**Background**

A regional fire and rescue service needs a remote-controlled tracked robot with a manipulator arm. It is to inspect and move suspect objects, gas bottles and debris, and to spray water where a crew can't go. The service repairs its equipment in its own workshop, which has a lathe, a mill and a welding bench. About 20 robots a year are wanted. This is a premium product: cost counts after safety and repair.

**Goals**

- Carry 25 kg at 1 m from the arm's base pivot, and reach at least 1.25 m from it.
- Grip objects up to 170 mm across, and turn valves without a limit on turns, with 20 Nm.
- Drive at 0.5 m/s or more, climb a 20° ramp with the load held close, and cross a 100 mm kerb.
- Turn on the spot on dry concrete.
- Work for four hours of mixed duty on one charge.
- Show the operator the road, the hand, a general view and a thermal view.
- Keep working on a cable of at least 80 m when radio fails.
- Spray from a hose that the robot drags behind it.

**Constraints**

- Pass a door 750 mm wide. Length at most 1.4 m, the arm not counted. Ground clearance at least 70 mm between the tracks.
- Mass at most 230 kg, for the van's ramp and winch.
- 24 V supply, charged in place. If the battery gives off gas, ventilation must meet IEC 62485-2.
- The service's hose ends in a DN10 quick coupling. Its gas and gamma detector is a tube 58 mm across and 285 mm long, 0.9 kg.
- One button on the robot must stop tracks and arm while the pictures stay on. The arm must not drop when power is cut.
- Rain and hose spray, no immersion.
- A track must be changeable with hand tools.

**Design reasoning**

**What 25 kg at arm's length asks of the vehicle**

The load sets everything, so I start with tipping. The arm stands near the nose, where the operator needs its reach. Its shoulder is 265 mm ahead of my datum and the front road wheels 335 mm, so a load 1 m from the shoulder hangs 930 mm ahead of the tipping edge. At the full reach of 1,431 mm it is at most 1,361 mm. I estimate that about 25 kg tips the robot there.

That decides the battery. Two sealed 12 V, 55 Ah lead-acid blocks weigh 34 kg and sit 491 mm behind the tipping edge. A lithium pack of equal energy would weigh about 10 kg. The missing 24 kg would cost 24 × 491 / 1,361 = 8.7 kg of tipping load at full reach. Here lead earns its place as ballast.

**Tracks that are short for turning and long for kerbs**

With the rear idlers raised, 546 mm of belt lies on the ground. Lowered, they stretch that to about 809 mm. A fixed long track would be simpler, but turning on the spot takes μWL/4. With μ = 0.7 and 225 kg, that is 313 Nm, or 579 N at each track over the 540 mm gauge. The short footing needs 391 N. Each drive gives 50 Nm on an 87 mm radius, 575 N, so the fixed long track would use up the rated pull. I therefore put each idler on a lever, which goes down when the tail needs support at a kerb.

A 4 kN self-locking screw actuator swings each lever and gives 285 Nm, or about 610 N at the idler. With the weight centred over the wheels, lifting the tail takes 1,962 × 273 / 809 = 662 N from both together.

On a 20° ramp the loaded robot needs 225 × 9.81 × sin 20° = 755 N, plus some 220 N for rolling, against 1,150 N from both drives. At 400°/s the belts run at 0.61 m/s, and the rated pull then takes 350 W from each 450 W motor.

The side beam that carries the wheels is only 25 mm high and 10 mm thick between its two stubs. If the robot comes down on its rear wheels, 1,104 N a side acts 201 mm behind the rear stub. About 190 Nm reaches the thin section: 190,000 / 1,042 = 182 MPa. Doubled for shock, that would yield S355 or 6061, so the beam is laser-cut from 42CrMo4 plate bought tempered.

The belt is NBR, cured in a mould round two bands of steel cord that keep its length. Windows punched between the cleats take the 14 sprocket teeth. A spring ram keeps it tight. Under peak pull the ram stops after 5 mm, so the belt can't go slack enough to jump a tooth.

**Joints that hold when the power goes**

I take the arm's groups as 19 kg for the upper arm, 7 kg for the forearm and 9 kg for the hand. Stretched out almost level, they load the shoulder with about 210 Nm. The payload at 1 m adds 245 Nm, so the shoulder must give some 460 Nm.

A screw actuator of 14 kN would need a 33 mm lever for that at both ends of a 150° swing. That means a crank of 33 / cos 75° = 127.5 mm and a stroke of 246 mm, so the actuator would be longer than the turntable, 236 mm across, is wide. A worm gear fits between the arm's cheeks in a case 96 mm wide. Its 200 W motor works through 80:1 and 28:1 and is rated at 600 Nm on the joint. At 8°/s that is 84 W of output, so the gears may lose more than half. Two gas springs take part of the arm's weight, but I don't count on them.

The shaft drives the cheeks through 32 mm hexagons. Half of 600 Nm on 19.7 mm of length presses the aluminium with about 90 MPa at the corners, which 6061-T6 bears, yielding at about 275 MPa.

The elbow does suit a screw, since its load is smaller and the cheeks hide the actuator. Its worst lever is 28.5 mm, with the arm straight: 14 kN gives 400 Nm, and 25 kg on a level forearm and hand asks for about 290 Nm.

The wrist sees 25 × 9.81 × 0.437 = 107 Nm, plus 18 Nm for the hand, against 140 Nm. This is the thinnest margin of the three lifting joints.

The turret turns on one crossed roller bearing, 200 × 226 × 13 mm, which takes the tilting moment without a second bearing below. On a 20° slope the loaded arm pulls it round with up to 165 Nm. Its worm drive is rated at 170 Nm, 260 Nm at peak. With estimated masses and a dragging seal, 5 Nm to spare proves little: the arm must be weighed, or a stronger motor fitted, before release. A hardened pin stops the turret 4° past its range of 100° each way, before the cables wind up.

The turret, shoulder, wrist and roll motors have spring brakes, and the elbow's ball screw actuator has a brake too. The gripper's Tr12x2 screw locks itself.

**A hand for bottles and valves**

Parallel links keep the jaws square to the load from 0 to 200 mm. The nut pushes with 2,900 N, which the forked cranks turn into about 370 N at each finger where the leverage is worst. Holding 25 kg then needs a friction of 245 / 740 = 0.33, which dry rubber pads give. Wet or oily loads are carried with the hand rolled, so that one jaw lies under them.

The roll axis gives 25 Nm. A slip ring at the back of its hollow spindle feeds the grip motor, so nothing limits the turns.

**Making twenty a year**

Apart from the belt's mould, no casting pattern or press tool pays at this number. The hull's skin is 5052 sheet, 6 mm thick, laser-cut, bent and TIG-welded. Welding pulls it out of true, so the turret and drive seats are faced afterwards. Cheeks, gear cases and wheel brackets are milled from 6061. Shafts and worms are turned from 42CrMo4. The bronze worm wheels get hollow teeth that are milled and run in on their worms, which saves a special hob. Motors, actuators, bearings, cameras, radio and batteries are bought.

**Cables, hose and air**

The arm's loom rises along the turret's axis, where it twists instead of being dragged. It parts at plugs within reach of the hatches and in the cheeks, so turret and forearm come off without cutting a wire. The water hose lies in one and a half loose turns round the turret, then runs down the right side to a DN10 coupling between the tracks.

Lead-acid batteries give off gas, and the standard asks for 7.4 cm² at inlet and outlet. Three vents each way, with 4.1 cm² free in each, give 12.3 cm².

**Assembly and service**

The hull is welded, faced and painted first. Turret worm, reel, drives and running gear follow, then the floor looms while the openings are clear. The turret is built on the bench and lowered into mesh. One cheek, the elbow pin, the forearm and the other cheek follow. Batteries and boards go in late, and the fuse that joins the batteries goes on after their tray, so the pack stays open until then.

To change a belt, two slotted nuts are run back. They draw the idler in by 35 mm while the spring stays caged.

**Check against the brief**

- 25 kg at 1 m: met by each joint's rating; I estimate it under 60% of the tipping load on level ground.
- Reach: met, 1,431 mm along the arm and about 1,420 mm on the level against 1,250 mm, since the upper arm stays at least 10° up. At full reach the controller allows only 18 kg, the price of a short, light vehicle.
- Grip and turning: met, 200 mm for 170 mm, and 25 Nm for 20 Nm, without end.
- Speed: met, 0.61 m/s for 0.5 m/s. Ramp: met by the rated pull, 1,150 N for 975 N; grip on wet ground is to be tested. Turning on the spot: to be tested. It needs 391 N and some 110 N for rolling at each track, against 575 N, but dry concrete can grip harder than 0.7; the peak of 120 Nm is then the reserve.
- 100 mm kerb: to be tested. The lower towing eye clears about 122 mm, and the sprocket's axis is at 174 mm. The hull's chin is at kerb height only 9 mm behind the cleats' tips, and must be cut back if it strikes first.
- Four hours: to be tested. The blocks hold 55 Ah when drained over 20 hours, but only about 45 Ah over four. That is 24 × 45 = 1,080 Wh, which allows 270 W on average at best, and steady rated pull draws 960 W. The service's duty cycle must be asked for and summed first.
- Views: met, with cameras on deck and wrist, and a survey and a thermal camera on the turret.
- Cable: met, 100 m on the reel for 80 m.
- Hose and detector: met, with a DN10 coupling and a 58.3 mm clamp on the mast.
- Width: met, 656 mm of 750 mm over the wheel nuts. Length: met, about 1,223 mm of 1,400 mm from towing eye to reel.
- Clearance: met, 82 mm under the drain plug for 70 mm.
- Mass: not shown yet. 200 kg is the design figure against 230 kg; the parts must be summed, then the robot weighed.
- Supply: met, 24 V with a charging socket. Ventilation: met in area, 12.3 cm² each way for 7.4 cm², but not in layout. The standard wants openings in one wall 2 m apart, and two inlets share the tail with all the outlets. It also keeps sparks 28.8 × ∛(8 × 55) = 219 mm from a cell, and fuses and boards sit closer. Those inlets must move, and the fuses and boards be moved or sealed off.
- Stop: met for tracks, levers and arm, whose supply the contactor cuts. The camera servos stay live with the pictures.
- Arm holding without power: not shown yet. Brakes and the locking screw are there, but each brake's holding torque must still be specified. The elbow's ball screw runs back, so its brake must hold 290 / 0.0285 = 10,200 N.
- Rain and spray: to be tested. The hull's covers, drives and turret have gaskets, O-rings or seals, but the elbow and lever actuators, the grip motor, its slip ring and the video sender still need a stated protection class.
- Track change with hand tools: met with the lever right down, where the nuts free 75 mm of belt and the lugs need 63 mm. With the lever up they free just 63 mm.
- Repair by the service: its lathe, mill and bench suit the turned, milled and welded parts. Belts need the mould, and the service must say whether its mill can face an 825 mm hull.
- Cost: not costed.

Two collisions are avoided by software alone. With the shoulder laid back past 125° the turret may not slew toward the mast. Slewed past 85°, the shoulder must stay above 18°, or the elbow actuator meets a floodlamp. Both stay open: switches that block these moves without the controller must be added, or the mast and lamps moved.

design.py (build123d, millimetres) builds the pieces and their assembly, and ends with product, the parts list, where each made piece names the folder of its shop programs. Its other words: bodies: what moves as one, the first standing still; joins: how the copies of a body hold; joints: a tree, each at 0 in the pose drawn; stops: copies that meet at the end of a range; loops: pins that close a linkage; couples: gears, screws, belts and cables; springs: their two ends; cables: drawn only; order: each copy with the way it comes from, and how far; show: about six seconds of the product at work; yearly: how many are made in a year; spec: the ratings, loads, sizes and flows of such a product; drives: what moves each axis; tools: tool points with their payload; harnesses: wires and cables with their ends, holds and runs, cut to length. Part 1 of 6:

FILE: design.py
"""Tracked manipulator robot, fire-service version: variable tracks, five-axis arm, gripper, mast and reel."""

from contextlib import contextmanager
from functools import cache
from itertools import count
from math import acos, asin, atan2, ceil, cos, degrees, dist, hypot, pi, radians, sin, sqrt, tan

from build123d import *


# ---------------------------------------------------------------- sizes
# The nose points to -y, and +x is the robot's left. Pairs in the side view are (y, z).
SIDES = {"left": 1, "right": -1}

# Hull
HULL_HALF, PLATE, PLATE_BEND, PAD = 190, 6, 9, 12
INNER_HALF = HULL_HALF - PLATE
NOSE_Y, TAIL_Y, BELLY_Z, DECK_Z = -540, 285, 88, 290
FLOOR_Z, CEILING_Z = BELLY_Z + PLATE, DECK_Z - PLATE
CHIN_Y, CHIN_Z, BROW_Y, GLACIS_ANGLE, GLACIS_LENGTH = -490, 108, -400, 25, 154
FRONT_BULKHEAD_Y, REAR_BULKHEAD_Y, BULKHEAD = -392, 37.5, 4
RAIL_X, RAIL_Z, RAIL_D, RAIL_TIES = 150, 180, 8, (15, -60, -210, -360)
FLOOR_CLIPS = {"floor 1": (16, 14, -20, 90), "floor 2": (16, 14, -118, 90), "floor 3": (14, 13, -215, 90), "floor 4": (14, 13, -300, 90),
               "left floor": (4, 92, -178, 0), "right floor": (7, -92, -178, 0), "traction 1": (10, -38, -200, 90), "traction 2": (10, -38, -320, 90)}  # bore, x, y, turn
BULKHEAD_CLIP, BAY_CLIP = (120, 178), (66, 258)  # the battery leads' holds
TIE_HOLES = [(-6, RAIL_Z), (6, RAIL_Z)]
BULKHEAD_TOP, PLUG_SHELF, PLUG_Y = RAIL_Z + 12, (200, 36, 2), FRONT_BULKHEAD_Y + 17
TURRET_PLUGS = {"power": ("Mini-Fit 2x12", 62, (52.4, 10.4)), "signal": ("Micro-Fit 2x12", -62, (37.7, 7.7))}  # kind, x, panel cut-out
GASKET, GASKET_SQUEEZED, FOAM, FOAM_SQUEEZED = 2, 1.7, 6, 4
CORD, CORD_GROOVE, FACING = 2, (2.7, 1.5), 1  # O-rings, their grooves, and what is faced off a seat after welding
HATCH, HATCH_X, HATCH_Y, HATCH_OPENING, COVER = (184, 144), 94, -80, (134, 100), 4
HATCH_SCREWS = [(x, y) for x in (-80, 0, 80) for y in (-60, 60)]
PANEL_Y, PANEL_PLUGS, DATA_PLATE_Y, DECK_PLATE = 20, [(-31, 0), (31, 0)], -28, (152, -339)
SERVICE, SERVICE_Y, SERVICE_OPENING = (310, 100), -29, (276, 72)
SERVICE_SCREWS = [(x, y) for x in (-146, -50, 50, 146) for y in (-43, 43)]
HOOD_FRONT, HOOD_TOP, HOOD_SHEET, HOOD_ROOF, HOOD_FOOT = 25, 368, 3, 130, 167
HOOD_SCREWS = [(x, y) for x in (-180, 180) for y in (35, 115, 195, 275)]
BAY, BAY_Y, EDGE_GUARD, EDGE_GUARD_LENGTH = (332, 248), 154, 1.5, 230
PAD_HOLES, EYE_Z = (34, -34), 168
VENT_D, TAIL_VENTS, SIDE_VENT, HOOD_VENTS, DRAIN = 40, [(-157, 150), (157, 150)], (-70, 232), [(x, 333) for x in (-60, 0, 60)], (60, -280)
DECK_CAMERA, STOP_BUTTON, AERIAL_SOCKET, WHIP_FOOT = (0, -383), (72, 62), (-166, 260), (0, -11, 9)
STEM, STEM_HOLE, STEM_FLATS, STEM_LENGTH, STEM_CORD = 12, 12.5, 10, 15, 14  # M12 x 1.5 bulkhead stems and their O-rings
HOSE_D, HOSE_Z, HOSE_OUTLET, HOSE_CLIPS, DECK_HOSE_CLIP = 16, 140, (-24, 0, 32), [(125, 256), (225, 256)], (-166, -8)
LAMP_GLAND, LEVER_GLAND = (166, -105), (-175, 165)
MAST_GLANDS = {unit: (168, 10 - 22 * k) for k, unit in enumerate(("coupler", "radio", "sender", "detector"))}
LAMP_X, LAMP_Y, LAMP_Z, LAMP_SCREWS = 192, -190, 338, [(165, -16), (165, 16)]

# Running gear
TRACK_X, BELT_WIDTH, BELT, BELT_WINDOW, CLEAT, LUG = 270, 90, 8, (19, (-10, 0, 10)), 8, 10
BELT_CORD, BELT_CORD_X, BELT_CORD_WIDTH = 1.2, 22, 20
SPROCKET, SPROCKET_R, SPROCKET_TEETH = (-463, 174), 83, 14
DRIVE_PILOT, DRIVE_BOLT_CIRCLE, DRIVE_MOTOR_CIRCLE, RING_BOLT_CIRCLE, CAP_BOLT_CIRCLE = 100, 120, 84, 112, 150
LARGE_R, SMALL_R, HUB_HALF, DISC_FACE = 70, 42, 26, 38
LARGE_Z, SMALL_Z = (r + BELT + CLEAT for r in (LARGE_R, SMALL_R))
BOGIE_Y, LARGE_SPAN, SMALL_PITCH, ROCKER_RISE, ROCKER_SWING = -62, 273, 89, 34, 4
BEAM, BEAM_BOTTOM, BEAM_TOP = 10, 81, 106
BRACKET_BOLTS = [(92, 12), (92, 50)]
STUB_PILOT, STUB_BOLT_CIRCLE = 30, 60
FRONT_STUB = (BOGIE_Y - LARGE_SPAN + BRACKET_BOLTS[1][0], LARGE_Z + BRACKET_BOLTS[1][1])
LEVER_PIVOT, ANCHOR = (10, 145), (-345, 200)
LEVER_TILT, LEVER_RANGE, LEVER_EYE = -5, (-28, 5), (-22, 75)  # at the top of its range the belt passes 4 under the floodlamp
TUBE_RISE, ROLLER_X, IDLER_X = 120, 30, 452
TUBE_START, TUBE_END, TUBE_BORE, SPIGOT = 78, 345, 38, 25
SPRING_D, SPRING_WIRE, SPRING_COILS, SPRING_FREE, SPRING_BORE = 34, 6, 13, 152, 37
RAM_D, RAM_START, RAM_END, RAM_PIN, RAM_TRAVEL = 36, 218, 351, 298, (-5, 10)  # run in to its stop, the ram frees 9 of belt: less than a tooth is high
GUIDE_BUSH, WIPER = (RAM_D, 40, 20), (RAM_D - 0.2, 44, 4)
GUIDES = (RAM_START + RAM_TRAVEL[1] + 2, TUBE_END - WIPER[2] - GUIDE_BUSH[2])
JACK_D, JACK_TAIL, JACK_THREAD, JACK_NUT, JACK_RUN, JACK_SPIGOT = 25, 270, RAM_END - 8, 7, 45, 20
JACK_END, RAM_RELIEF = RAM_END + 2 * JACK_NUT + JACK_RUN, RAM_START + 24

# Worm sets: module, the worm's pitch diameter, the wheel's teeth and face width
TURRET_SET, SHOULDER_SET, WRIST_SET = (3, 34, 72, 20), (4.5, 42, 28, 38), (3, 28, 32, 24)
SHOULDER_WHEEL, WRIST_WHEEL = (40.06, (64, 28)), (30.05, (50, 17))  # bore, and the hub's diameter and half length
OPEN_BELOW = [TURRET_SET]  # this wheel's throat runs out downward, so that it can be lowered into mesh
BACKLASH, TIGHT, WORM_SHIM, END_SHIM = 0.25, 0.01, 1, 1

# Turret
TURRET_Y, TURRET_PILOT, TURRET_RING, TURRET_BOLT_CIRCLE, TURRET_RANGE = -225, 236, 284, 258, (-100, 100)
RING_TOP, RING_NIP, RING_COVER = DECK_Z + 13, 0.2, 7  # both seats are shallower than the bearing, 13 0/-0.12, so that its rings are clamped
TABLE_UNDER, TABLE_TOP, TABLE_BORE, WHEEL_BOLT_CIRCLE, TURRET_WORM_Z = 311, 323, 166, 183, 242
STOP_PIN, STOP_PIN_ANGLE, OVERRUN = (10, 32), -67.5, 4  # the turret meets its stops this many degrees past its range
SKIRT_Z, STOP_PIN_Z, STOP_PIN_HOLE = CEILING_Z - PAD, CEILING_Z - PAD / 2, STOP_PIN[0] - 3 * TIGHT
LOOM_HOLE, CASE_BOLTS = (57, 47), [(x, y) for x in (-21, 21) for y in (-70, 2)]
STAY_SCREWS, STAY_Z, CASE_DOWELS = [(-8, -36), (8, -36)], 225, [(-23, -54), (23, -14)]
POST_X, POST_SHEET, POST_SCREWS, SPRING_X, SPRING_Z = 117, 5, [(87, -26), (87, 26)], 94, 560
POST_CLIP_Z, HEAD_CLIP_Y, OUTRIGGER_Z, OUTRIGGER_SCREWS, HEAD = 378, 28, 442, [(-16, 412), (16, 412)], (208, 60)
BOX, BOX_HEIGHT, PAN_HEIGHT = 92, 62, 28

# Arm. In a link's frame X runs along it, Y is its upper or rear side, and Z points to the robot's right.
SHOULDER_AHEAD, SHOULDER_Z, UPPER_ARM, FOREARM, WRIST_RISE = 40, 405, 550, 445, 48
UPPER_PITCH, FORE_PITCH, HAND_PITCH = 65, 16, 4
SHOULDER_LIMITS, ELBOW_LIMITS, WRIST_LIMITS = (10, 160), (-142, -2), (-105, 135)
CASE_HALF, CASE_COVER, CASE_TOP, CASE_BORE, COVER_SPIGOT = 32, 16, 78, 143, 2
CASE_SCREWS = [(-68, -70), (-72, 32), (-30, 71), (42, 68), (116, 0), (20, -76)]
CHEEK_IN, CHEEK, CHEEK_POCKET = 50, 26, 18
CHEEK_OUT = CHEEK_IN + CHEEK
TRUNNION, SPRING_PIN, ELBOW_LEVER, ELBOW_LEVER_ANGLE = (330, 0), (512, 30), 95, 172
WEB_AT, WEB_ANGLE, WEB_SCREWS = (413, -24), 16, (-28, 0, 28)
CHEEK_SCREWS = [(x, y) for x in (165, 255, 350, 470) for y in (-14, 14)] + [(70, 0), (440, 14), (576, -34)]  # they shut the fixing holes for attachments
COVER_AT, FOREARM_COVER, COVER_SCREWS = (115, -8), (180, -4), [(0, -13), (0, 13)]
TUBE_HIGH, TUBE_WIDE, TUBE_WALL, TUBE_MOUTH, KNUCKLE_END = 80, 60, 4, 52.6, 60
WRIST_CASE, WRIST_NOSE, WRIST_HALF, WRIST_COVER, WRIST_BORE, WRIST_HEXAGON = 60, 46, 21, 9, 108, 24
WRIST_SCREWS = [(-42, 42), (42, 42), (-52, -32), (-40, -82), (30, -82)]
TONGUE, TONGUE_SCREWS = (56, 55), [(x, y - WRIST_RISE) for x in (-74, -108) for y in (-22, 22)]
STRAPS, STRAP_HALF, STRAP_BAR, NOZZLE_PLATE_Z, NOZZLE_AXIS = (288, 363), 34, 5, 100, (-42, 142)
SADDLE_SCREWS, NOZZLE_SCREWS = [(312, -68), (360, -68)], [(x, NOZZLE_AXIS[0]) for x in (500, 540)]
NOZZLE_INLET, LANYARD_HOLE, LANYARD, PULL_RING = (520, -40, 60), (476, -45), 72, 16

# Hand; X is measured from the wrist's axis
YOKE_IN, YOKE, YOKE_SCREWS = 31, 10, (-24, 0, 24)
ROLL_BACK, ROLL_SPLIT, ROLL_STEP, ROLL_FRONT, FLANGE_FACE, PALM_FRONT = 104, 114, 139, 174, 185, 222
ROLL_MODULE, ROLL_TEETH, PINION_TEETH, GEAR_BACK, GEAR_FACE, GEAR_FRONT = 1.5, 47, 37, 119, 12, 135
GEAR_BOSS = 50  # it abuts the bearing's inner ring, and the keyway runs right through its wall
ROLL_OFFSET = ROLL_MODULE * (ROLL_TEETH + PINION_TEETH) / 2
ROLL_SCREWS, ROLL_DOWELS = [(x, y) for x in (-35, 88) for y in (-33, 33)], [(-24, -35.5), (76, 35)]
SHELF_SCREWS, WRIST_CAMERA_Z, WRIST_LAMP_Z = [(5, -20), (5, 20)], 62, -60
INNER_PIVOT, OUTER_PIVOT, LINK, LINK_SHEET, LINK_IN = (PALM_FRONT + 26, 36), (PALM_FRONT - 7, 62), 95, 5, 13
FINGER_ANGLE, FINGER_LIMITS, CRANK_SQUARE, NUT_PIN, GRIP_PITCH = 6, (-10, 61.5), 20, 13, 2
FORK_HALF, FORK_BLEND = 12, 10  # between the palm plates
LINK_PIN_PLAY = 0.6  # between a stack and its pin's groove, for two sheets as rolled
VEE_X, VEE_HALF, VEE_SLOPE = 94, 24, 20
PALM_HALF, NOSE_BLOCK_X = 18.5, PALM_FRONT + 69
PALM_SCREWS = [(x, y) for x in (FLANGE_FACE + 9, PALM_FRONT - 10) for y in (-37, 37)] + [(NOSE_BLOCK_X, y) for y in (-10, 10)]
FLANGE_SCREWS, FLANGE_DOWELS = [(x, y) for x in (-26, 26) for y in (-12, 12)], [(-29, 0), (29, 0)]

# Mast and reel
MAST_X, MAST_Y, MAST_FOOT_Z, MAST_POST_TOP, POLE_D, POLE_TOP = 205, 250, 226, 515, 25, 750
MAST_BOLTS, MAST_CLIPS = [MAST_FOOT_Z + z for z in PAD_HOLES], {"radio": 452, "coupler": 425}
UPPER_CLAMP_Z, CLAMP, DETECTOR_AHEAD, SENDER_AHEAD, RADIO_Z, RADIO_BOLTS = 615, 25, 170, 85, 672, (695, 735)
REEL, REEL_LEFT, REEL_RIGHT, REEL_SHEET, REEL_BARS = (447, 360), 178, -90, 4, (192, 262)
REEL_WIDTH, REEL_X = REEL_LEFT - REEL_RIGHT, (REEL_LEFT + REEL_RIGHT) / 2
REEL_TIE, GUIDE_ANGLE, GUIDE_RODS, GUIDE_SCREWS = (575, 188), 22, [(192, -17), (192, 17)], [(-120, 0), (110, 0)]
INNER_GUIDE_SCREWS = [(-35, -19), (-35, 19)]  # flush, under the crank
REEL_BAR_BOLTS, REEL_BLANK, MAST_BLANK = (-100, 0, 100), (REEL[0] + 20, REEL[1] + 80), (8, 416)  # the blanks shut fixing holes for attachments
COUPLER_LENGTH = 30  # it ends 9 short of the belt, which can wander 3

# Supply and boards
BATTERY, BATTERY_X, BATTERY_Y, TERMINALS = (138, 229, 208), 75.25, 156.25, [(-50, -98), (50, -98)]
BATTERY_PAD, BATTERY_PAD_SQUEEZED, LUG_TURN = 4, 3, 30
TRAY_Z, TRAY, PILLARS, STANDOFF = FLOOR_Z + BATTERY[2] + BATTERY_PAD_SQUEEZED, 3, (130, 262), 10
TRAY_CLIPS = {"tray": (16, 14, 77, 90), "left tray": (8, 129, 190, 0), "mast tray": (8, 129, 254, 0), "right tray": (7, -129, 199, 0)}
DRIVER_BOARD, DRIVER_AT = (132, 84), {"arm": (69, 134), "base": (-69, 134)}
DRIVER_CHANNELS, BRAKED_CHANNELS = (46, 22, -22, -46), (1, 2, 3)
CONTROL_BOARD, CONTROL_AT = (236, 62), (0, 222)
CONTROL_PLUGS = {"supply": (80, -22), "stop": (48, -24), "left": (99, -25), "mast": (100, 16), "arm": (0, -23), "drivers": (-50, -25), "right": (-103, -14), "aerial": (-104, 20)}
TRACTION_DRIVER_X, FUSE_X, CONTACTOR_X = -76, 52, 110
FLOOR_BARS, FOOT, FOOT_SCREWS, UNIT_Z = (TRACTION_DRIVER_X - 50, TRACTION_DRIVER_X + 50, FUSE_X, CONTACTOR_X), 10, [(0, -24), (0, 24)], FLOOR_Z + PAD

# Materials and finishes
SHEET_ALLOY, ALLOY, HARD_ALLOY = "aluminium 5052-H32", "aluminium 6061-T6", "aluminium 7075-T6"
STEEL, SHAFT_STEEL, TOUGH_STEEL = "structural steel S355", "steel C45", "alloy steel 42CrMo4"
STAINLESS, BRONZE, RUBBER = "stainless steel 304", "phosphor bronze", "rubber EPDM"
RED, SILVER, GREY, DARK = "#dc1c1c paint", "aluminium", "#a4a7ae paint", "#34363a paint"
ZINC, BLACK, WHITE = "zinc steel", "black plastic", "#e6e6e6 paint"

# Standard parts: head diameter, head height, key
HEADS = {
    "ISO4762": {3: (5.5, 3, 2.5), 4: (7, 4, 3), 5: (8.5, 5, 4), 6: (10, 6, 5), 8: (13, 8, 6), 10: (16, 10, 8)},
    "ISO7380": {4: (7.6, 2.2, 2.5), 5: (9.5, 2.75, 3), 6: (10.5, 3.3, 4)},
    "ISO10642": {3: (6.72, 1.86, 2), 4: (8.96, 2.48, 2.5), 5: (11.2, 3.1, 3), 6: (13.44, 3.72, 4), 8: (17.92, 4.96, 5), 10: (22.4, 6.2, 6)},
    "ISO4017": {8: (13, 5.3, 0), 10: (16, 6.4, 0)},
}
NUTS = {"ISO7040 M8": (13, 6.8), "ISO7040 M10": (16, 8.4), "DIN986 M10": (16, 8), "ISO4035 M12": (18, 6)}
CIRCLIPS = {10: (9.6, 14, 1), 12: (11.5, 16, 1), 16: (15.2, 21, 1), 45: (43.5, 48.1, 1.5)}  # DIN 471, the largest of the narrow SW series: groove, outside, thickness
CLEAR = {3: 3.4, 4: 4.5, 5: 5.5, 6: 6.6, 8: 9, 10: 11}
PITCH = {3: 0.5, 4: 0.7, 5: 0.8, 6: 1, 8: 1.25, 10: 1.5, 12: 1.75, 25: 1.5}
BEARINGS = {"6004": (20, 42, 12), "6005": (25, 47, 12), "6202": (15, 35, 11), "6206": (30, 62, 16), "6906": (30, 47, 9), "6908": (40, 62, 12),
            "6909": (45, 68, 12), "7202": (15, 35, 11), "7205": (25, 52, 15), "RA20013": (200, 226, 13)}
SPECIAL_BEARINGS = {"RA20013": ("crossed roller bearing", 710), "7202": ("angular contact ball bearing", 45), "7205": ("angular contact ball bearing", 130),
                    "6206": ("sealed ball bearing", 200), "6906": ("sealed ball bearing", 50), "6908": ("sealed ball bearing", 110), "6909": ("sealed ball bearing", 130)}  # kind, grams
DOWEL = 5


# ---------------------------------------------------------------- sketches and features
UP = (Align.CENTER, Align.CENTER, Align.MIN)
CENTRE = [(0, 0)]


def polar(r, angle, about=(0, 0)):
    return about[0] + r * cos(radians(angle)), about[1] + r * sin(radians(angle))


def turned(point, angle, shift=(0, 0)):
    return polar(hypot(*point), degrees(atan2(point[1], point[0])) + angle, shift)


def heading(a, b):
    return degrees(atan2(b[1] - a[1], b[0] - a[0]))


def bolt_circle(d, number, start=0):
    return [polar(d / 2, start + 360 * k / number) for k in range(number)]


def corners(w, h=None):
    return [(x * w / 2, y * (h or w) / 2) for x, y in ((-1, -1), (1, -1), (1, 1), (-1, 1))]


def shifted(points, by):
    return [(p[0] + by[0], p[1] + by[1], *p[2:]) for p in points]


def outline(points):
    """A polygon in XY; a third number rounds that corner."""
    spots, ends, edges = [Vector(p[0], p[1]) for p in points], [], []
    for k, p in enumerate(points):
        here = spots[k]
        if len(p) < 3 or not p[2]:
            ends.append((here, here))
            continue
        back, on = (spots[k - 1] - here).normalized(), (spots[(k + 1) % len(spots)] - here).normalized()
        half = acos(back.dot(on)) / 2
        ends.append((here + back * (p[2] / tan(half)), here + on * (p[2] / tan(half))))
        edges.append(Edge.make_three_point_arc(ends[-1][0], here + (back + on).normalized() * (p[2] / sin(half) - p[2]), ends[-1][1]))
    edges += [Edge.make_line(a[1], b[0]) for a, b in zip(ends, ends[1:] + ends[:1]) if (a[1] - b[0]).length > 1e-6]
    return face_up(edges)


def face_up(edges):
    face = Face(Wire.combine(edges)[0])
    return face if face.normal_at().Z > 0 else -face


def panel(w, h, r=0, at=(0, 0)):
    return outline([(*p, r) for p in shifted(corners(w, h), at)])


def span(x0, x1, y0, y1, r=0):
    return panel(x1 - x0, y1 - y0, r, ((x0 + x1) / 2, (y0 + y1) / 2))


def disc(d, at=(0, 0)):
    return Pos(*at) * Face(Wire.make_circle(d / 2))


def hexagon(across_flats):
    return outline(bolt_circle(across_flats / cos(pi / 6), 6))


def wrap(circles):
    """A taut line round circles (x, y, r), anticlockwise: each circle with the angles at which it is met and left."""
    leave = [heading(a, b) - degrees(acos((a[2] - b[2]) / dist(a[:2], b[:2]))) for a, b in zip(circles, circles[1:] + circles[:1])]
    return [(c, leave[k - 1], leave[k - 1] + (leave[k] - leave[k - 1]) % 360) for k, c in enumerate(circles)]


def lobes(circles):
    """The face inside a taut line round circles."""
    arcs = [[polar(c[2], a, c) for a in (meet, (meet + leave) / 2, leave)] for c, meet, leave in wrap(circles)]
    return face_up([Edge.make_three_point_arc(*a) for a in arcs] + [Edge.make_line(a[2], b[0]) for a, b in zip(arcs, arcs[1:] + arcs[:1])])


def slot(a, b, width):
    return lobes([(*a, width / 2), (*b, width / 2)])


def bent(points, t, r):
    """The edge view of bent sheet: one face runs through points, the metal lies to its left, r is the inside radius."""
    ways = [heading(a, b) for a, b in zip(points, points[1:])]
    near, far = [], []
    for p, before, after in zip(points, ways[:1] + ways, ways + ways[-1:]):
        turn = (after - before + 180) % 360 - 180
        near.append((*p, turn and r + t * (turn > 0)))
        far.append((*polar(t / cos(radians(turn / 2)), before + turn / 2 + 90, p), turn and r + t * (turn < 0)))
    return outline(near + far[::-1])


def half_section(points):
    """Half the section of a round piece about Z, from (diameter, z); a third number chamfers that corner."""
    spots, out = [(p[0] / 2, p[1]) for p in points], []
    for k, p in enumerate(points):
        out += [polar(p[2], heading(spots[k], spots[j % len(spots)]), spots[k]) for j in (k - 1, k + 1)] if len(p) > 2 else [spots[k]]
    return Plane.XZ * outline(out)


def sleeve(bore, d, z0, z1):
    return half_section([(bore, z0), (d, z0), (d, z1), (bore, z1)])


def pad(sketch, z0, z1, plane=Plane.XY, mode=Mode.ADD):
    """Extrudes a sketch between two heights over a plane."""
    extrude(plane.offset(z0).location * sketch, z1 - z0, dir=plane.z_dir, mode=mode)


def pocket(sketch, z0, z1, plane=Plane.XY):
    pad(sketch, z0, z1, plane, Mode.SUBTRACT)


def holes(points, d, z0, z1, plane=Plane.XY, mouth=0):
    """Holes from z0 to z1 over a plane; mouth is the diameter of a 90 degree countersink at z0."""
    sink = (mouth - d) / 2 * (1 if z1 > z0 else -1)
    rim = [(mouth, z0), (d, z0 + sink)] if mouth else [(d, z0)]
    tool = Solid.revolve(half_section([(0, z0), *rim, (d, z1), (0, z1)]), 360, Axis.Z)
    add([plane.location * Pos(*p) * tool for p in points], mode=Mode.SUBTRACT)


def sunk_holes(points, size, z0, z1, plane=Plane.XY):
    """Clearance holes for ISO 10642 screws, with their heads flush at z0."""
    holes(points, CLEAR[size], z0, z1, plane, HEADS["ISO10642"][size][0])


def seat(points, d, z0, z1, plane=Plane.XY):
    """Fitting bores with a lead-in at z0."""
    holes(points, d, z0, z1, plane, d + 1)


def bearing_seat(points, d, z0, z1, plane=Plane.XY):
    """Bored tight for an outer ring of diameter d."""
    seat(points, d - 2 * TIGHT, z0, z1, plane)


def cord_groove(bore, z, s):
    """A face groove for an O-ring of this bore; s is the way into the metal."""
    revolve(sleeve(bore, bore + 2 * CORD_GROOVE[0], z, z + s * CORD_GROOVE[1]), Axis.Z, mode=Mode.SUBTRACT)


def keyseat(d, width, depth, z0, z1, sides=(1,)):
    """DIN 6885 seats in the +X or -X side of a shaft."""
    for s in sides:
        pocket(slot((0, z0 + width / 2), (0, z1 - width / 2), width), s * (d / 2 - depth), s * (d / 2 + 1), Plane.YZ)


def keyway(d, width, depth, z0, z1, both=False):
    pocket(span(-(d / 2 + depth) * both, d / 2 + depth, -width / 2, width / 2), z0, z1)


def gear_outline(module, teeth):
    """Involute teeth of 20 degrees, one of them on +X."""
    r, pressure = module * teeth / 2, radians(20)
    base, root, tip = r * cos(pressure), r - 1.25 * module, r + module

    def half(at):
        angle = acos(min(base / at, 1))
        return degrees(pi / 2 / teeth - BACKLASH / 2 / r + tan(pressure) - pressure - tan(angle) + angle)

    edges, foot = [], max(root, base)
    for k in range(teeth):
        mid = 360 * k / teeth
        for s in (-1, 1):
            edges.append(Edge.make_three_point_arc(*[polar(at, mid + s * half(at)) for at in (foot, (foot + tip) / 2, tip)]))
            if foot > root:
                edges.append(Edge.make_line(*[polar(at, mid + s * half(at)) for at in (root, foot)]))
        edges.append(Edge.make_three_point_arc(*[polar(tip, mid + s * half(tip)) for s in (-1, 0, 1)]))
        edges.append(Edge.make_three_point_arc(*[polar(root, mid + a) for a in (half(root), 180 / teeth, 360 / teeth - half(root))]))
    return face_up(edges)


def lead_angle(worm_set):
    return degrees(asin(worm_set[0] / worm_set[1]))


def lead(worm_set):
    return pi * worm_set[0] / cos(radians(lead_angle(worm_set)))


def wheel_diameter(worm_set):
    return lead(worm_set) * worm_set[2] / pi


def wheel_lead(worm_set):
    return pi * wheel_diameter(worm_set) / tan(radians(lead_angle(worm_set)))


def centres(worm_set):
    return (worm_set[1] + wheel_diameter(worm_set)) / 2


def wheel_blank(worm_set, bore, hub=None):
    """Half the section of a worm wheel's blank, with a throat that follows the worm's root. hub: its diameter and half its length."""
    module, d, _, face = worm_set
    throat, rim = d / 2 - module, wheel_diameter(worm_set) / 2 + 1.5 * module
    lip, tip = sqrt(throat ** 2 - (throat - module / 2) ** 2), rim - module / 2
    side = [(rim, lip), (rim, face / 2 - 1), (rim - 1, face / 2)] + ([(hub[0] / 2, face / 2), (hub[0] / 2, hub[1]), (bore / 2, hub[1])] if hub else [(bore / 2, face / 2)])
    points = side + ([(bore / 2, -face / 2), (tip, -face / 2), (tip, 0)] if worm_set in OPEN_BELOW else [(r, -z) for r, z in side[::-1]])
    hollow = Edge.make_three_point_arc(points[-1], polar(throat, 170, (tip + throat, 0)), points[0])
    return Plane.XZ * face_up([Edge.make_line(*ends) for ends in zip(points, points[1:])] + [hollow])


def throat_height(worm_set, z):
    return max(z, 0) if worm_set in OPEN_BELOW else z


@cache
def thread_room(worm_set):
    """The worm's thread with its backlash and a rounded clearance over its tip, as radii and half thicknesses."""
    module, d = worm_set[:2]
    corner, slope = 0.42 * module, tan(radians(20))
    half, top = lead(worm_set) / 4 + BACKLASH / 2, 1.25 * module - corner
    flank = [(d / 2 + h, half - h * slope) for h in [module * k / 50 for k in range(-58, 49)]]
    return flank + [polar(corner, angle, (d / 2 + top, half - top * slope - corner / cos(radians(20)))) for angle in range(0, 70, 4)]


def gap_side(worm_set, height, at, s):
    """The angle to which the worm sweeps a tooth gap, on side s, at a height over the wheel's middle and at a radius."""
    r, z, angles = wheel_diameter(worm_set) / 2, throat_height(worm_set, height), []
    for radius, half in thread_room(worm_set):
        if radius > abs(z) and (x := centres(worm_set) - sqrt(radius * radius - z * z)) <= at:
            y = s * half + lead(worm_set) * asin(z / radius) / 2 / pi
            angles += [s * (atan2(w, x) + (y - w) / r) for w in (-sqrt(at * at - x * x), sqrt(at * at - x * x))]
    return s * degrees(max(angles)) + 360 * (height - z) / wheel_lead(worm_set)


def wheel_gaps(worm_set):
    """Cuts hollow teeth that wrap the worm and bear on it in a line. One tooth is on +X."""
    # Milled and then run in on the worm, for want of a hob of the worm's size
    module, d, teeth, face = worm_set
    out, sections = wheel_diameter(worm_set) / 2 + 1.7 * module, []
    for z in [k * (face + 0.4) / 10 for k in range(-5, 6)]:
        root = centres(worm_set) - sqrt((d / 2 + 1.25 * module) ** 2 - throat_height(worm_set, z) ** 2) + 0.005
        radii = [root + (out - root) * (k / 8) ** 2 for k in range(9)]
        flanks = [[Vector(*polar(at, 180 / teeth + gap_side(worm_set, z, at, s)), z) for at in radii] for s in (-1, 1)]
        sections.append(Wire([Edge.make_spline(flanks[0], parameters=range(9)), Edge.make_line(flanks[0][-1], flanks[1][-1]),
                              Edge.make_spline(flanks[1][::-1], parameters=range(9)), Edge.make_line(flanks[1][0], flanks[0][0])]))
    gap = Solid.make_loft(sections)
    add([Rot(0, 0, 360 * k / teeth) * gap for k in range(teeth)], mode=Mode.SUBTRACT, clean=False)


def worm_groove(worm_set):
    """Cuts a right-hand groove that passes +X at z = 0."""
    module, d = worm_set[:2]
    step = lead(worm_set)
    flank = [(d / 2 + h, step / 4 + h * tan(radians(20))) for h in (-1.25 * module, 1.2 * module)]
    section = Plane.XZ * outline(flank + [(r, -z) for r, z in flank[::-1]])
    one_turn = Solid.sweep(section, Wire([Edge.make_helix(step, step, d / 2)]), is_frenet=True)
    for k in range(-3, 3):
        add(Pos(0, 0, k * step) * one_turn, mode=Mode.SUBTRACT, clean=False)


# Sketch planes: ACROSS has (y, z) and looks along +x; LENGTHWISE has (x, z) and looks along -y.
ACROSS, LENGTHWISE = Plane.YZ, Plane.XZ
GLACIS = Plane(Pos(0, BROW_Y, DECK_Z) * Rot(GLACIS_ANGLE, 0, 0))

# ---------------------------------------------------------------- parts list
PIECES = {}


def made(name, material, finish, **more):
    """Lists the piece that the function below builds."""
    PIECES[name] = {"folder": name.lower().replace(" ", "_"), "material": material, "finish": finish, **more}
    return cache


def bought(name, sold_as, finish=None, grams=None, material="steel", **more):
    PIECES[name] = {"bought": sold_as, **({"finish": finish, "material": material, "grams": grams} if finish else {}), **more}
    return cache


def threads(points, d, z0, z1, plane=Plane.XY, male=False, pitch=None):
    return [{"male": male, "d": d, "pitch": pitch or PITCH[d], "from": plane.from_local_coords((*p, z0)), "to": plane.from_local_coords((*p, z1))} for p in points]


# ---------------------------------------------------------------- standard parts
@cache
def make_screw(standard, d, length):
    with BuildPart() as screw:
        revolve(half_section([(0, -length), (d, -length, min(0.12 * d, 0.6)), (d, 0), (0, 0)]), Axis.Z)
        head, high, key = HEADS.get(standard, {}).get(d, (d, 0, d / 2))
        top = 0 if standard == "ISO10642" else high
        if standard == "ISO4762":
            revolve(half_section([(0, 0), (head, 0), (head, high, d / 10), (0, high)]), Axis.Z)
        elif standard == "ISO7380":
            revolve(Plane.XZ * outline([(0, 0), (head / 2, 0), (head / 2, high, 0.85 * high), (0, high)]), Axis.Z)
        elif standard == "ISO10642":
            revolve(half_section([(0, -high), (d, -high), (head, 0), (0, 0)]), Axis.Z)
        elif standard == "ISO4017":
            pad(hexagon(head), 0, high)
        if key:
            pocket(hexagon(key), top - 0.55 * (high or d), top)
    return screw.part


@cache
def make_nut(size):
    (flats, high), d = NUTS[size], int(size.split("M")[1])
    with BuildPart() as nut:
        pad(hexagon(flats), 0, high)
        if size.startswith("ISO7040"):
            revolve(half_section([(0, high), (0.94 * flats, high), (0.8 * flats, high + 0.3 * d), (0, high + 0.3 * d)]), Axis.Z)
        elif size.startswith("DIN986"):
            revolve(Plane.XZ * outline([(0, high), (7.6, high), (7.6, 20, 7.3), (0, 20)]), Axis.Z)
        holes(CENTRE, d, 0, 1.2 * d)
    return nut.part


@cache
def make_ring(bore, d, width):
    """Bearing rings, bushes, shims, washers and seals."""
    with BuildPart() as ring:
        revolve(sleeve(bore, d, 0, width), Axis.Z)
    return ring.part


def make_bearing(number, ring):
    bore, d, width = BEARINGS[number]
    split = bore + 0.32 * (d - bore)
    return make_ring(bore, split, width) if ring == "inner" else make_ring(split + 0.1, d, width)


@cache
def make_o_ring(bore):
    with BuildPart() as ring:
        Torus((bore + CORD) / 2, CORD / 2)
    return ring.part


@cache
def make_dowel(d, length):
    with BuildPart() as pin:
        revolve(half_section([(0, 0), (d, 0, d / 10), (d, length, d / 10), (0, length)]), Axis.Z)
    return pin.part


@cache
def make_wing_nut():
    with BuildPart() as nut:
        revolve(half_section([(0, 0), (12, 0), (9.6, 7.8), (0, 7.8)]), Axis.Z)
        for s in (-1, 1):
            pad(outline([(4 * s, 1.5), (15 * s, 10, 3), (15 * s, 15.6, 3), (9 * s, 15.6, 3), (4 * s, 7.8)]), -1.2, 1.2, LENGTHWISE)
        holes(CENTRE, 6, 0, 7.8)
    return nut.part


@cache
def make_spring_pin(d, length):
    with BuildPart() as pin:
        revolve(half_section([(d / 2, 0), (d, 0, d / 10), (d, length, d / 10), (d / 2, length)]), Axis.Z)
    return pin.part


@cache
def make_pivot_pin(d, half):
    groove, _, thick = CIRCLIPS[d]
    top, low = -half - 0.2, -half - 0.3 - thick
    with BuildPart() as pin:
        revolve(half_section([(0, low - 3), (d - 0.04, low - 3, 1), (d - 0.04, low), (groove, low), (groove, top), (d - 0.04, top), (d - 0.04, half),
                              (d + 5, half), (d + 5, half + 3, 1), (0, half + 3)]), Axis.Z)
    return pin.part


@cache
def make_key(width, high, length):
    with BuildPart() as key:
        pad(slot((0, width / 2), (0, length - width / 2), width), 0, high, Plane.YZ)
    return key.part


@cache
def make_gland(size, bore):
    flats, high = {12: (15, 22), 16: (19, 25)}[size]
    with BuildPart() as gland:
        revolve(half_section([(0, -8), (size, -8), (size, 5.5), (flats + 1.7, 5.5), (flats + 1.7, high, 2.5), (0, high)]), Axis.Z)
        pad(hexagon(flats), 0, 3.5)
        holes(CENTRE, bore, -8, high)
    return gland.part


@cache
def make_clip(bore, rise):
    """A cushioned P-clip: its screw is on Z, and its eye runs along X, rise above the face."""
    reach = bore / 2 + 6
    with BuildPart() as clip:
        pad(disc(bore + 3, (reach, rise)), -5, 5, ACROSS)
        pad(span(-5, reach, 0, 2), -5, 5, ACROSS)
        pad(span(4.6, reach, 0, rise), -5, 5, ACROSS)
        holes([(reach, rise)], bore, -5, 5, ACROSS)
        holes(CENTRE, CLEAR[4], 0, 2)
    return clip.part


PLUG_SIZES = {"M8": (8, 6, 7), "M12": (12, 9, 9), "M17": (17, 9, 10), "push-pull": (12, 8, 10)}  # IEC 61076-2, M17 x 1 and size 1: the socket's diameter, bore and depth
SOCKETS = {  # plug, the middle of the socket's mouth, and the way out
    "Floodlamp": ("M8 3", (40, 0, 12), (1, 0, 0)), "Lever actuator": ("M8 5", (71, 0, -34), (1, 0, 0)), "Turret motor": ("push-pull 7", (0, -32, -114), (0, -1, 0)),
    "Shoulder motor": ("Mini-Fit 2x4", (40, 0, -30), (0, 0, -1)), "Elbow actuator": ("M17 7", (-40, 17, -27), (-1, 0, 0)), "Pan servo": ("M8 5", (0, 37, 10), (0, 1, 0)),
    "Roll motor": ("push-pull 7", (0, 26, -158), (0, 1, 0)), "Wrist camera": ("M8 4", (-13, -WRIST_CAMERA_Z, 13), (-1, 0, 0)), "Spot lamp": ("M8 3", (-87, -WRIST_LAMP_Z, 13), (-1, 0, 0)),
    "Survey hub": ("M8 5", (11, *polar(27, -135)), (0, -1, -1)), "Thermal hub": ("M8 5", (-7, *polar(27, -45)), (0, 1, -1)),
    "Detector": ("M8 4", (0, 0, 481), (0, 0, -1)), "Video sender": ("M8 4", (-29, -SENDER_AHEAD, 15), (-1, 0, 0)), "Radio": ("M8 4", (35, 48, RADIO_Z - 7), (0, 0, -1)),
    "Reel coupler": ("M12 8", (*polar(28, 110), COUPLER_LENGTH - 10), (*polar(1, 110), 0)),
}


def round_socket(unit):
    kind, mouth, out = SOCKETS[unit]
    (d, bore, depth), face = PLUG_SIZES[kind.split()[0]], Plane(mouth, z_dir=out)
    pad(disc(d), -depth - 3, 0, face)
    pocket(disc(bore), -depth, 0, face)


def gearmotor_body(d, length, pilot, pilot_length, bolt_square, screw, output):
    """A planetary gearmotor with a square flange at z = 0 and its body below."""
    pad(panel(d, d, 2), -6, 0)
    revolve(half_section([(0, -length), (d - 2, -length, 2), (d - 2, -0.4 * length), (d - 0.5, -0.4 * length), (d - 0.5, -6), (0, -6)]), Axis.Z)
    pad(disc(pilot - 0.05), 0, pilot_length)
    holes(corners(bolt_square), CLEAR[screw], -6, 0)
    holes(CENTRE, pilot - 6, 0, pilot_length)
    holes(CENTRE, output + 0.1, -32.1, 0)


def hollow_output(d, bore, key, key_depth, length=32):
    revolve(sleeve(0, d, -length, 0), Axis.Z)
    holes(CENTRE, bore, 4 - length, 0)
    keyway(bore, key, key_depth, 4 - length, 0)


@cache
def make_circlip(groove, d, thick, gap):
    with BuildPart() as clip:
        revolve(sleeve(groove, d, 0, thick), Axis.Z)
        pocket(span(0, d, -gap / 2, gap / 2), 0, thick)
    return clip.part


@cache
def make_grommet(bore, d, wall):
    with BuildPart() as grommet:
        revolve(half_section([(bore, -wall), (d, -wall), (d, 0), (d + 4, 0), (d + 4, 1.5), (bore, 1.5, 1)]), Axis.Z)
    return grommet.part


# ---------------------------------------------------------------- hull, TIG welded
GLACIS_FOOT = polar(GLACIS_LENGTH, 180 + GLACIS_ANGLE, (BROW_Y, DECK_Z))
GLACIS_UNDER = polar(PLATE, GLACIS_ANGLE - 90, GLACIS_FOOT)
BELLY_LINE = [(NOSE_Y, GLACIS_UNDER[1]), (NOSE_Y, CHIN_Z), (CHIN_Y, BELLY_Z), (TAIL_Y, BELLY_Z), (TAIL_Y, CEILING_Z)]
DRIVE_BOLTS, STUB_BOLTS, TURRET_BOLTS = bolt_circle(DRIVE_BOLT_CIRCLE, 6), bolt_circle(STUB_BOLT_CIRCLE, 4, 45), bolt_circle(TURRET_BOLT_CIRCLE, 12)
STUBS = (FRONT_STUB, LEVER_PIVOT, ANCHOR)
WORM_BRACKET_BOLTS = corners(124, 32)
SEAT_Z, TURRET_CORD, DRIVE_CORD, DRIVE_SEAT = DECK_Z + FACING, TURRET_PILOT + 4, DRIVE_PILOT + 3, DRIVE_PILOT + 40


def stem_section(play=0, at=(0, 0)):
    """A bulkhead stem has two flats, by which a hole of the same shape keeps it from turning."""
    return Pos(*at) * (disc(STEM + play) - [span(x, x + 2, -STEM, STEM) for x in (-(STEM_FLATS + play) / 2 - 2, (STEM_FLATS + play) / 2)])


def stem():
    pad(stem_section(), -STEM_LENGTH, 0)
    cord_groove(STEM_CORD, 0, 1)


STEM_THREAD = threads(CENTRE, STEM, 0, -STEM_LENGTH, male=True, pitch=1.5)


@made("Belly", SHEET_ALLOY, RED)
def make_belly():
    with BuildPart() as belly:
        pad(bent(BELLY_LINE, PLATE, PLATE_BEND), -INNER_HALF, INNER_HALF, ACROSS)
        holes([(0, EYE_Z + z) for z in PAD_HOLES], CLEAR[10], -NOSE_Y, -NOSE_Y - PLATE, LENGTHWISE)
        holes([(REEL_X + x, z) for x in REEL_BAR_BOLTS for z in REEL_BARS], 5, -TAIL_Y, PLATE - TAIL_Y, LENGTHWISE)
        holes(TAIL_VENTS, VENT_D + 0.5, -TAIL_Y, PLATE - TAIL_Y, LENGTHWISE)
        pocket(stem_section(0.3, AERIAL_SOCKET), -TAIL_Y, PLATE - TAIL_Y, LENGTHWISE)
        holes([DRAIN], 12, BELLY_Z, FLOOR_Z)  # M12 x 1.5 plug
        holes([c[1:3] for c in FLOOR_CLIPS.values()], 4, BELLY_Z, FLOOR_Z)
        holes([(0, y) for y in PILLARS], CLEAR[6], BELLY_Z, FLOOR_Z)
    return belly.part


def hull_side(outside):
    brow = (BROW_Y + PLATE * tan(radians(GLACIS_ANGLE / 2)), CEILING_Z, PLATE_BEND)
    pad(outline([BELLY_LINE[0], *[(*p, PLATE + PLATE_BEND) for p in BELLY_LINE[1:-1]], BELLY_LINE[-1], brow, GLACIS_UNDER]), 0, PLATE)
    holes([SPROCKET], DRIVE_PILOT + 0.4, 0, PLATE)
    holes([SPROCKET], DRIVE_SEAT, outside - FACING, outside + FACING)  # the drive housing's seat
    holes(STUBS, STUB_PILOT + 0.4, 0, PLATE)
    holes(shifted(DRIVE_BOLTS, SPROCKET) + [p for at in STUBS for p in shifted(STUB_BOLTS, at)], CLEAR[8], 0, PLATE)
    holes([LEVER_GLAND], 12, 0, PLATE)  # M12 x 1.5 gland
    holes([BAY_CLIP], 4, 0, PLATE)


@made("Left side", SHEET_ALLOY, RED)
def make_left_side():
    with BuildPart() as side:
        hull_side(PLATE)
        holes([(MAST_Y, z) for z in MAST_BOLTS], CLEAR[10], 0, PLATE)
    return side.part


@made("Right side", SHEET_ALLOY, RED)
def make_right_side():
    with BuildPart() as side:
        hull_side(0)
        holes(shifted(WORM_BRACKET_BOLTS, (TURRET_Y, TURRET_WORM_Z)), CLEAR[8], 0, PLATE)
        holes([SIDE_VENT], VENT_D + 0.5, 0, PLATE)
        holes(HOSE_CLIPS, 4, 0, PLATE)
    return side.part


@made("Deck", SHEET_ALLOY, RED)
def make_deck():
    with BuildPart() as deck:
        pad(bent([(TAIL_Y, DECK_Z), (BROW_Y, DECK_Z), GLACIS_FOOT], PLATE, PLATE_BEND), -HULL_HALF, HULL_HALF, ACROSS)
        for s in SIDES.values():
            pocket(panel(*HATCH_OPENING, 10, (s * HATCH_X, HATCH_Y)), -PLATE, 0, GLACIS)
            holes(shifted(HATCH_SCREWS, (s * HATCH_X, HATCH_Y)), 5, -PLATE, 0, GLACIS)
            holes([(s * x, LAMP_Y + y) for x, y in LAMP_SCREWS], 5, CEILING_Z, DECK_Z)
            holes([(s * LAMP_GLAND[0], LAMP_GLAND[1])], 12, CEILING_Z, DECK_Z)  # M12 x 1.5 gland
        holes([(0, TURRET_Y)], TURRET_RING + 0.2, CEILING_Z, DECK_Z)
        pocket(panel(*SERVICE_OPENING, 6, (0, SERVICE_Y)), CEILING_Z, DECK_Z)
        pocket(panel(*BAY, 6, (0, BAY_Y)), CEILING_Z, DECK_Z)
        holes(shifted(SERVICE_SCREWS, (0, SERVICE_Y)) + HOOD_SCREWS, 5, CEILING_Z, DECK_Z)
        holes([DECK_CAMERA], STEM_HOLE, CEILING_Z, DECK_Z)
        holes(MAST_GLANDS.values(), 12, CEILING_Z, DECK_Z)  # M12 x 1.5 glands
        holes([DECK_HOSE_CLIP], 4, CEILING_Z, DECK_Z)
    return deck.part


@made("Bulkhead", SHEET_ALLOY, RED)
def make_bulkhead():
    with BuildPart() as bulkhead:
        pad(span(-INNER_HALF, INNER_HALF, FLOOR_Z, BULKHEAD_TOP), 0, BULKHEAD)
        holes([(x, 140) for x in (-90, 0, 90)], 56, 0, BULKHEAD)
        holes(TIE_HOLES, 6, 0, BULKHEAD)
        for s in SIDES.values():
            holes([(s * BULKHEAD_CLIP[0], BULKHEAD_CLIP[1])], 4, 0, BULKHEAD)
            pocket(disc(16, (s * 165, FLOOR_Z)), 0, BULKHEAD)  # lets water through to the drain
            pocket(panel(2 * PAD + 2, 62, 3, (s * INNER_HALF, LEVER_PIVOT[1])), 0, BULKHEAD)
    return bulkhead.part


SHELF_EDGE, SHELF_LIP, SHELF_TIE = FRONT_BULKHEAD_Y + PLUG_SHELF[1], -18, -10


@made("Plug shelf", SHEET_ALLOY, RED)
def make_plug_shelf():  # the turret's wiring parts from the hull's here, within reach of the hatches
    width, _, thick = PLUG_SHELF
    with BuildPart() as shelf:
        pad(bent([(SHELF_EDGE, SHELF_LIP), (SHELF_EDGE, thick), (FRONT_BULKHEAD_Y, thick)], thick, 3), -width / 2, width / 2, ACROSS)
        for _, x, opening in TURRET_PLUGS.values():
            pocket(panel(*opening, 0.5, (x, PLUG_Y)), 0, thick)
        holes([(x, SHELF_TIE) for x, _ in TIE_HOLES], 6, -SHELF_EDGE, thick - SHELF_EDGE, LENGTHWISE)
    return shelf.part


@made("Floor bar", ALLOY, RED)
def make_floor_bar():  # takes the switchgear's screws inside the skin, and keeps it off a wet floor
    with BuildPart() as bar:
        Box(20, 66, PAD, align=UP)
        holes(FOOT_SCREWS, 5, 0, PAD)
    return bar.part


@made("Cable rail", ALLOY, RED)
def make_cable_rail():
    with BuildPart() as rail:
        Cylinder(RAIL_D / 2, REAR_BULKHEAD_Y - FRONT_BULKHEAD_Y - BULKHEAD, align=UP)
    return rail.part


@made("Turret seat", SHEET_ALLOY, RED)
def make_turret_seat():  # let into the deck; faced and bored after welding, flat to 0.03
    with BuildPart() as ring:
        revolve(sleeve(TURRET_PILOT, TURRET_RING, CEILING_Z - PAD, SEAT_Z), Axis.Z)
        holes(TURRET_BOLTS, 8, CEILING_Z - PAD, SEAT_Z)
    return ring.part


@made("Tapped pad", ALLOY, RED)
def make_tapped_pad():  # behind the towing eyes, the mast and the hose coupling
    with BuildPart() as bar:
        Box(30, 96, PAD, align=UP)
        holes([(0, z) for z in PAD_HOLES], 10, 0, PAD)
    return bar.part


@made("Drive pad", SHEET_ALLOY, RED)
def make_drive_pad():
    with BuildPart() as ring:
        revolve(sleeve(DRIVE_PILOT + 2, 137, 0, PAD), Axis.Z)
        holes(DRIVE_BOLTS, 8, 0, PAD)
    return ring.part


@made("Stub doubler", SHEET_ALLOY, RED)
def make_stub_doubler():  # carries the lever actuator's thrust from stub to stub
    front, pivot, anchor = ((*at, 38.5) for at in STUBS)
    with BuildPart() as plate:
        pad(lobes([anchor, front]), 0, PAD)
        pad(lobes([front, pivot, (LEVER_GLAND[0], LEVER_GLAND[1] - 8, 38.5)]), 0, PAD)
        holes([p for at in STUBS for p in shifted(STUB_BOLTS, at)], 8, 0, PAD)
        holes([LEVER_GLAND], 18, 0, PAD)
    return plate.part


@made("Hatch", SHEET_ALLOY, RED)
def make_hatch():
    with BuildPart() as hatch:
        pad(panel(*HATCH, 6), 0, COVER)
        holes(HATCH_SCREWS, CLEAR[5], 0, COVER)
        holes([(0, PANEL_Y)], 16, 0, COVER)  # M16 x 1 panel fitting
        holes(shifted(PANEL_PLUGS, (0, PANEL_Y)), 12, 0, COVER)  # M12 x 1.5, for the sockets of attachments
    return hatch.part


@made("Hatch rim", SHEET_ALLOY, RED)
def make_hatch_rim():
    with BuildPart() as rim:
        pad(panel(142, 106, 6), 0, 3)
        pocket(panel(130, 94, 2), 0, 3)
    return rim.part


@made("Hatch gasket", RUBBER, "black rubber")
def make_hatch_gasket():
    with BuildPart() as gasket:
        pad(panel(*HATCH, 6), 0, GASKET)
        pocket(panel(*HATCH_OPENING, 10), 0, GASKET)
        holes(HATCH_SCREWS, CLEAR[5], 0, GASKET)
    return gasket.part


@made("Switch panel", SHEET_ALLOY, SILVER)
def make_switch_panel():
    with BuildPart() as plate:
        pad(panel(98, 48, 3), 0, 1.5)
        holes(CENTRE, 16.5, 0, 1.5)
        holes(PANEL_PLUGS, 12.5, 0, 1.5)
    return plate.part


@made("Data plate", SHEET_ALLOY, SILVER)
def make_data_plate():
    with BuildPart() as plate:
        pad(panel(88, 30, 3), 0, 1)
    return plate.part


@made("Deck plate", SHEET_ALLOY, SILVER)
def make_deck_plate():
    with BuildPart() as plate:
        pad(panel(56, 28, 2), 0, 1)
    return plate.part

@made("Service cover", SHEET_ALLOY, RED)
def make_service_cover():
    with BuildPart() as cover:
        pad(panel(*SERVICE, 6), 0, COVER)
        holes(SERVICE_SCREWS, CLEAR[5], 0, COVER)
    return cover.part


@made("Service gasket", RUBBER, "black rubber")
def make_service_gasket():
    with BuildPart() as gasket:
        pad(panel(*SERVICE, 6), 0, GASKET)
        pocket(panel(*SERVICE_OPENING, 6), 0, GASKET)
        holes(SERVICE_SCREWS, CLEAR[5], 0, GASKET)
    return gasket.part


HOOD_Z = DECK_Z + FOAM_SQUEEZED
HOOD_LINE = [(-HOOD_FOOT, HOOD_Z), (-HOOD_ROOF, HOOD_TOP - HOOD_SHEET), (HOOD_ROOF, HOOD_TOP - HOOD_SHEET), (HOOD_FOOT, HOOD_Z)]


@made("Hood", SHEET_ALLOY, RED)
def make_hood():
    with BuildPart() as hood:
        pad(bent([(-HULL_HALF, HOOD_Z), *HOOD_LINE, (HULL_HALF - 1, HOOD_Z)], HOOD_SHEET, 4), -TAIL_Y, -HOOD_FRONT, LENGTHWISE)
        holes(HOOD_SCREWS, CLEAR[5], HOOD_Z, HOOD_Z + HOOD_SHEET)
        holes([STOP_BUTTON], 16, HOOD_TOP - HOOD_SHEET, HOOD_TOP)  # M16 x 1 panel fitting
    return hood.part


@made("Hood end", SHEET_ALLOY, RED)
def make_hood_end():
    with BuildPart() as end:
        pad(outline([(*p, r) for p, r in zip(HOOD_LINE, (0, 4, 4, 0))]), 0, HOOD_SHEET)
    return end.part


@made("Hood back", SHEET_ALLOY, RED)
def make_hood_back():
    with BuildPart() as end:
        add(make_hood_end())
        holes(HOOD_VENTS, VENT_D + 0.5, 0, HOOD_SHEET)
    return end.part


@made("Hood strip", SHEET_ALLOY, SILVER)
def make_hood_strip():
    with BuildPart() as strip:
        pad(outline([(-158, 300, 2), (158, 300, 2), (146, 324, 2), (-146, 324, 2)]), 0, 1.5)
    return strip.part


@made("Hood gasket", "foam", "black rubber")
def make_hood_gasket():  # closed-cell EPDM, thick enough to follow the welded deck
    with BuildPart() as gasket:
        pad(span(-HULL_HALF, HULL_HALF - 1, HOOD_FRONT - 3, TAIL_Y, 3), 0, FOAM)
        pocket(panel(*BAY, 6, (0, BAY_Y)), 0, FOAM)
        holes(HOOD_SCREWS, CLEAR[6], 0, FOAM)
    return gasket.part


@bought("Edge guard", f"self-adhesive EPDM edge guard, L section {PLATE + EDGE_GUARD} x {EDGE_GUARD}, cut to {EDGE_GUARD_LENGTH}", "black rubber", 6, RUBBER)
def make_edge_guard():  # lines the battery bay where leads and looms pass
    """It runs along X, and the deck lies toward +Y."""
    with BuildPart() as guard:
        pad(outline([(0, 0), (-EDGE_GUARD, 0, 1), (-EDGE_GUARD, -PLATE - EDGE_GUARD, 1.5), (PLATE, -PLATE - EDGE_GUARD), (PLATE, -PLATE), (0, -PLATE)]),
            -EDGE_GUARD_LENGTH / 2, EDGE_GUARD_LENGTH / 2, ACROSS)
    return guard.part


@made("Lamp bracket", SHEET_ALLOY, RED)
def make_lamp_bracket():
    with BuildPart() as bracket:
        pad(bent([(153, DECK_Z), (LAMP_X, DECK_Z), (LAMP_X, LAMP_Z + 14)], 4, 5), -26, 26, LENGTHWISE)
        holes(LAMP_SCREWS, CLEAR[5], DECK_Z, DECK_Z + 4)
        holes([(y, LAMP_Z) for y in (-14, 14)], CLEAR[5], LAMP_X - 4, LAMP_X, ACROSS)
    return bracket.part


@bought("Floodlamp", "LED floodlamp 24 V 10 W, IP67", SILVER, 420, "aluminium", threads=threads([(-14, 0), (14, 0)], 5, 0, 10))
def make_floodlamp():
    """A ribbed barrel along Z; its window looks along -X."""
    with BuildPart() as lamp:
        revolve(half_section([(0, 0), (62, 0, 2), (62, 70), (66, 70), (66, 80, 2), (48, 80), (46, 83), (0, 83)]), Axis.Z)
        with PolarLocations(31, 7, -105, 245):
            Box(5, 5, 70, align=UP)
        extrude([Pos(0, 0, 80) * disc(4.5, at) for at in bolt_circle(56, 6)], 2)  # the end cap's screws
        pad(span(-36, 0, -21, 21, 3), 4, 68)
        pocket(span(-16, 16, 9, 63, 4), -36, -34, ACROSS)
        holes([(-14, 0), (14, 0)], 5, 0, 10)
        round_socket("Floodlamp")
    return lamp.part


@bought("Towing eye", "shoulder eye bolt M10, eye 19", ZINC, 60, threads=threads(CENTRE, 10, 0, -17, male=True))
def make_towing_eye():
    with BuildPart() as eye:
        revolve(half_section([(0, -17), (10, -17, 0.6), (10, 0), (23, 0), (20, 6), (0, 6)]), Axis.Z)
        with Locations(Pos(0, 0, 19) * Rot(90, 0, 0)):
            Torus(13.5, 4)
    return eye.part


@bought("Deck camera", "driving camera 12 V 2 W, IP67, bulkhead stem M12 x 1.5 with flats", SILVER, 90, "aluminium", threads=STEM_THREAD)
def make_deck_camera():
    with BuildPart() as camera:
        pad(span(-25, 25, 0, 32, 6), -12, 16, LENGTHWISE)
        pad(disc(24, (0, 17)), 16, 26, LENGTHWISE)
        holes([(0, 17)], 17, 26, 21, LENGTHWISE)
        stem()
    return camera.part


PANEL_THREAD = threads(CENTRE, 16, 0, -8, male=True, pitch=1)


@bought("Main switch", "sealed key switch 24 V 10 A, M16 x 1", "brass", 35, threads=PANEL_THREAD)
def make_main_switch():
    with BuildPart() as switch:
        revolve(half_section([(0, -14), (14, -14), (14, -8), (16, -8), (16, 0), (22, 0), (22, 6, 1.5), (0, 6)]), Axis.Z)
        pocket(panel(9, 2), 3, 6)
    return switch.part


@bought("Charging socket", "sealed charging socket 24 V 10 A with cap, M16 x 1", "brass", 35, threads=PANEL_THREAD)
def make_charging_socket():
    with BuildPart() as socket:
        revolve(half_section([(0, -14), (14, -14), (14, -8), (16, -8), (16, 0), (22, 0), (22, 3), (19, 3), (19, 9, 1), (0, 9)]), Axis.Z)
    return socket.part


@bought("Stop button", "emergency stop button 24 V 3 A, sealed contact, normally closed, M16 x 1", "red plastic", 40, "PA6", threads=PANEL_THREAD)
def make_stop_button():
    with BuildPart() as button:
        revolve(half_section([(0, -18), (14, -18), (14, -8), (16, -8), (16, 0), (26, 0), (26, 22), (16, 22), (16, 28), (32, 28), (32, 40, 5), (0, 40)]), Axis.Z)
    return button.part


# Charging gives off gas that asks for 7.4 cm2 at the inlet and again at the outlet (IEC 62485-2). A vent's mouth of 8.2 leaves 4.1 through its gauze,
# so three inlets and three outlets give 12.3 each. One inlet lies ahead of the switchgear, so that the draught runs from there to the batteries.
@bought("Vent", "cowled enclosure vent M40 x 1.5 with seal and water-repellent gauze, 50% open, IP66", BLACK, 25, "PA6", threads=threads(CENTRE, VENT_D, 0, -12, male=True, pitch=1.5))
def make_vent():
    """Its mouth looks along +Y."""
    with BuildPart() as vent:
        revolve(half_section([(33, -12), (VENT_D, -12, 1), (VENT_D, 0), (56, 0), (56, 14, 1), (0, 14), (0, 12), (52, 12), (52, 2), (33, 2)]), Axis.Z)
        pocket(span(-30, 30, 0, 30), 2, 12)
    return vent.part


@bought("Vent nut", "gland lock nut M40 x 1.5", BLACK, 6, "PA6", threads=threads(CENTRE, VENT_D, 0, 5, pitch=1.5))
def make_vent_nut():
    with BuildPart() as nut:
        pad(Rot(0, 0, 30) * hexagon(46), 0, 5)
        holes(CENTRE, VENT_D, 0, 5)
    return nut.part


@bought("Screw plug", "screw plug M12 x 1.5 with O-ring", "brass", 14, "brass", threads=threads(CENTRE, 12, 0, -6, male=True, pitch=1.5))
def make_screw_plug():
    with BuildPart() as plug:
        revolve(half_section([(0, -6), (12, -6, 0.6), (12, 0), (17, 0), (17, 6, 1), (0, 6)]), Axis.Z)
        pocket(hexagon(6), 1, 6)
    return plug.part


SMA, SMA_PITCH, SMA_LENGTH, WHIP_SEAT = 6.35, 0.706, 7, Plane(WHIP_FOOT, (1, 0, 0), (0, -1, 0))  # SMA, 1/4-36 UNS


@bought("Aerial socket", "angled SMA bulkhead socket with U.FL lead, IP67, stem M12 x 1.5 with flats", "chrome", 45, "brass",
        threads=STEM_THREAD + threads(CENTRE, SMA, 0, SMA_LENGTH, WHIP_SEAT, male=True, pitch=SMA_PITCH))
def make_aerial_socket():  # on the tail, clear of the hood's joint
    with BuildPart() as socket:
        pad(panel(22, 22, 3), 0, 16)
        pad(disc(SMA), 0, SMA_LENGTH, WHIP_SEAT)
        stem()
    return socket.part
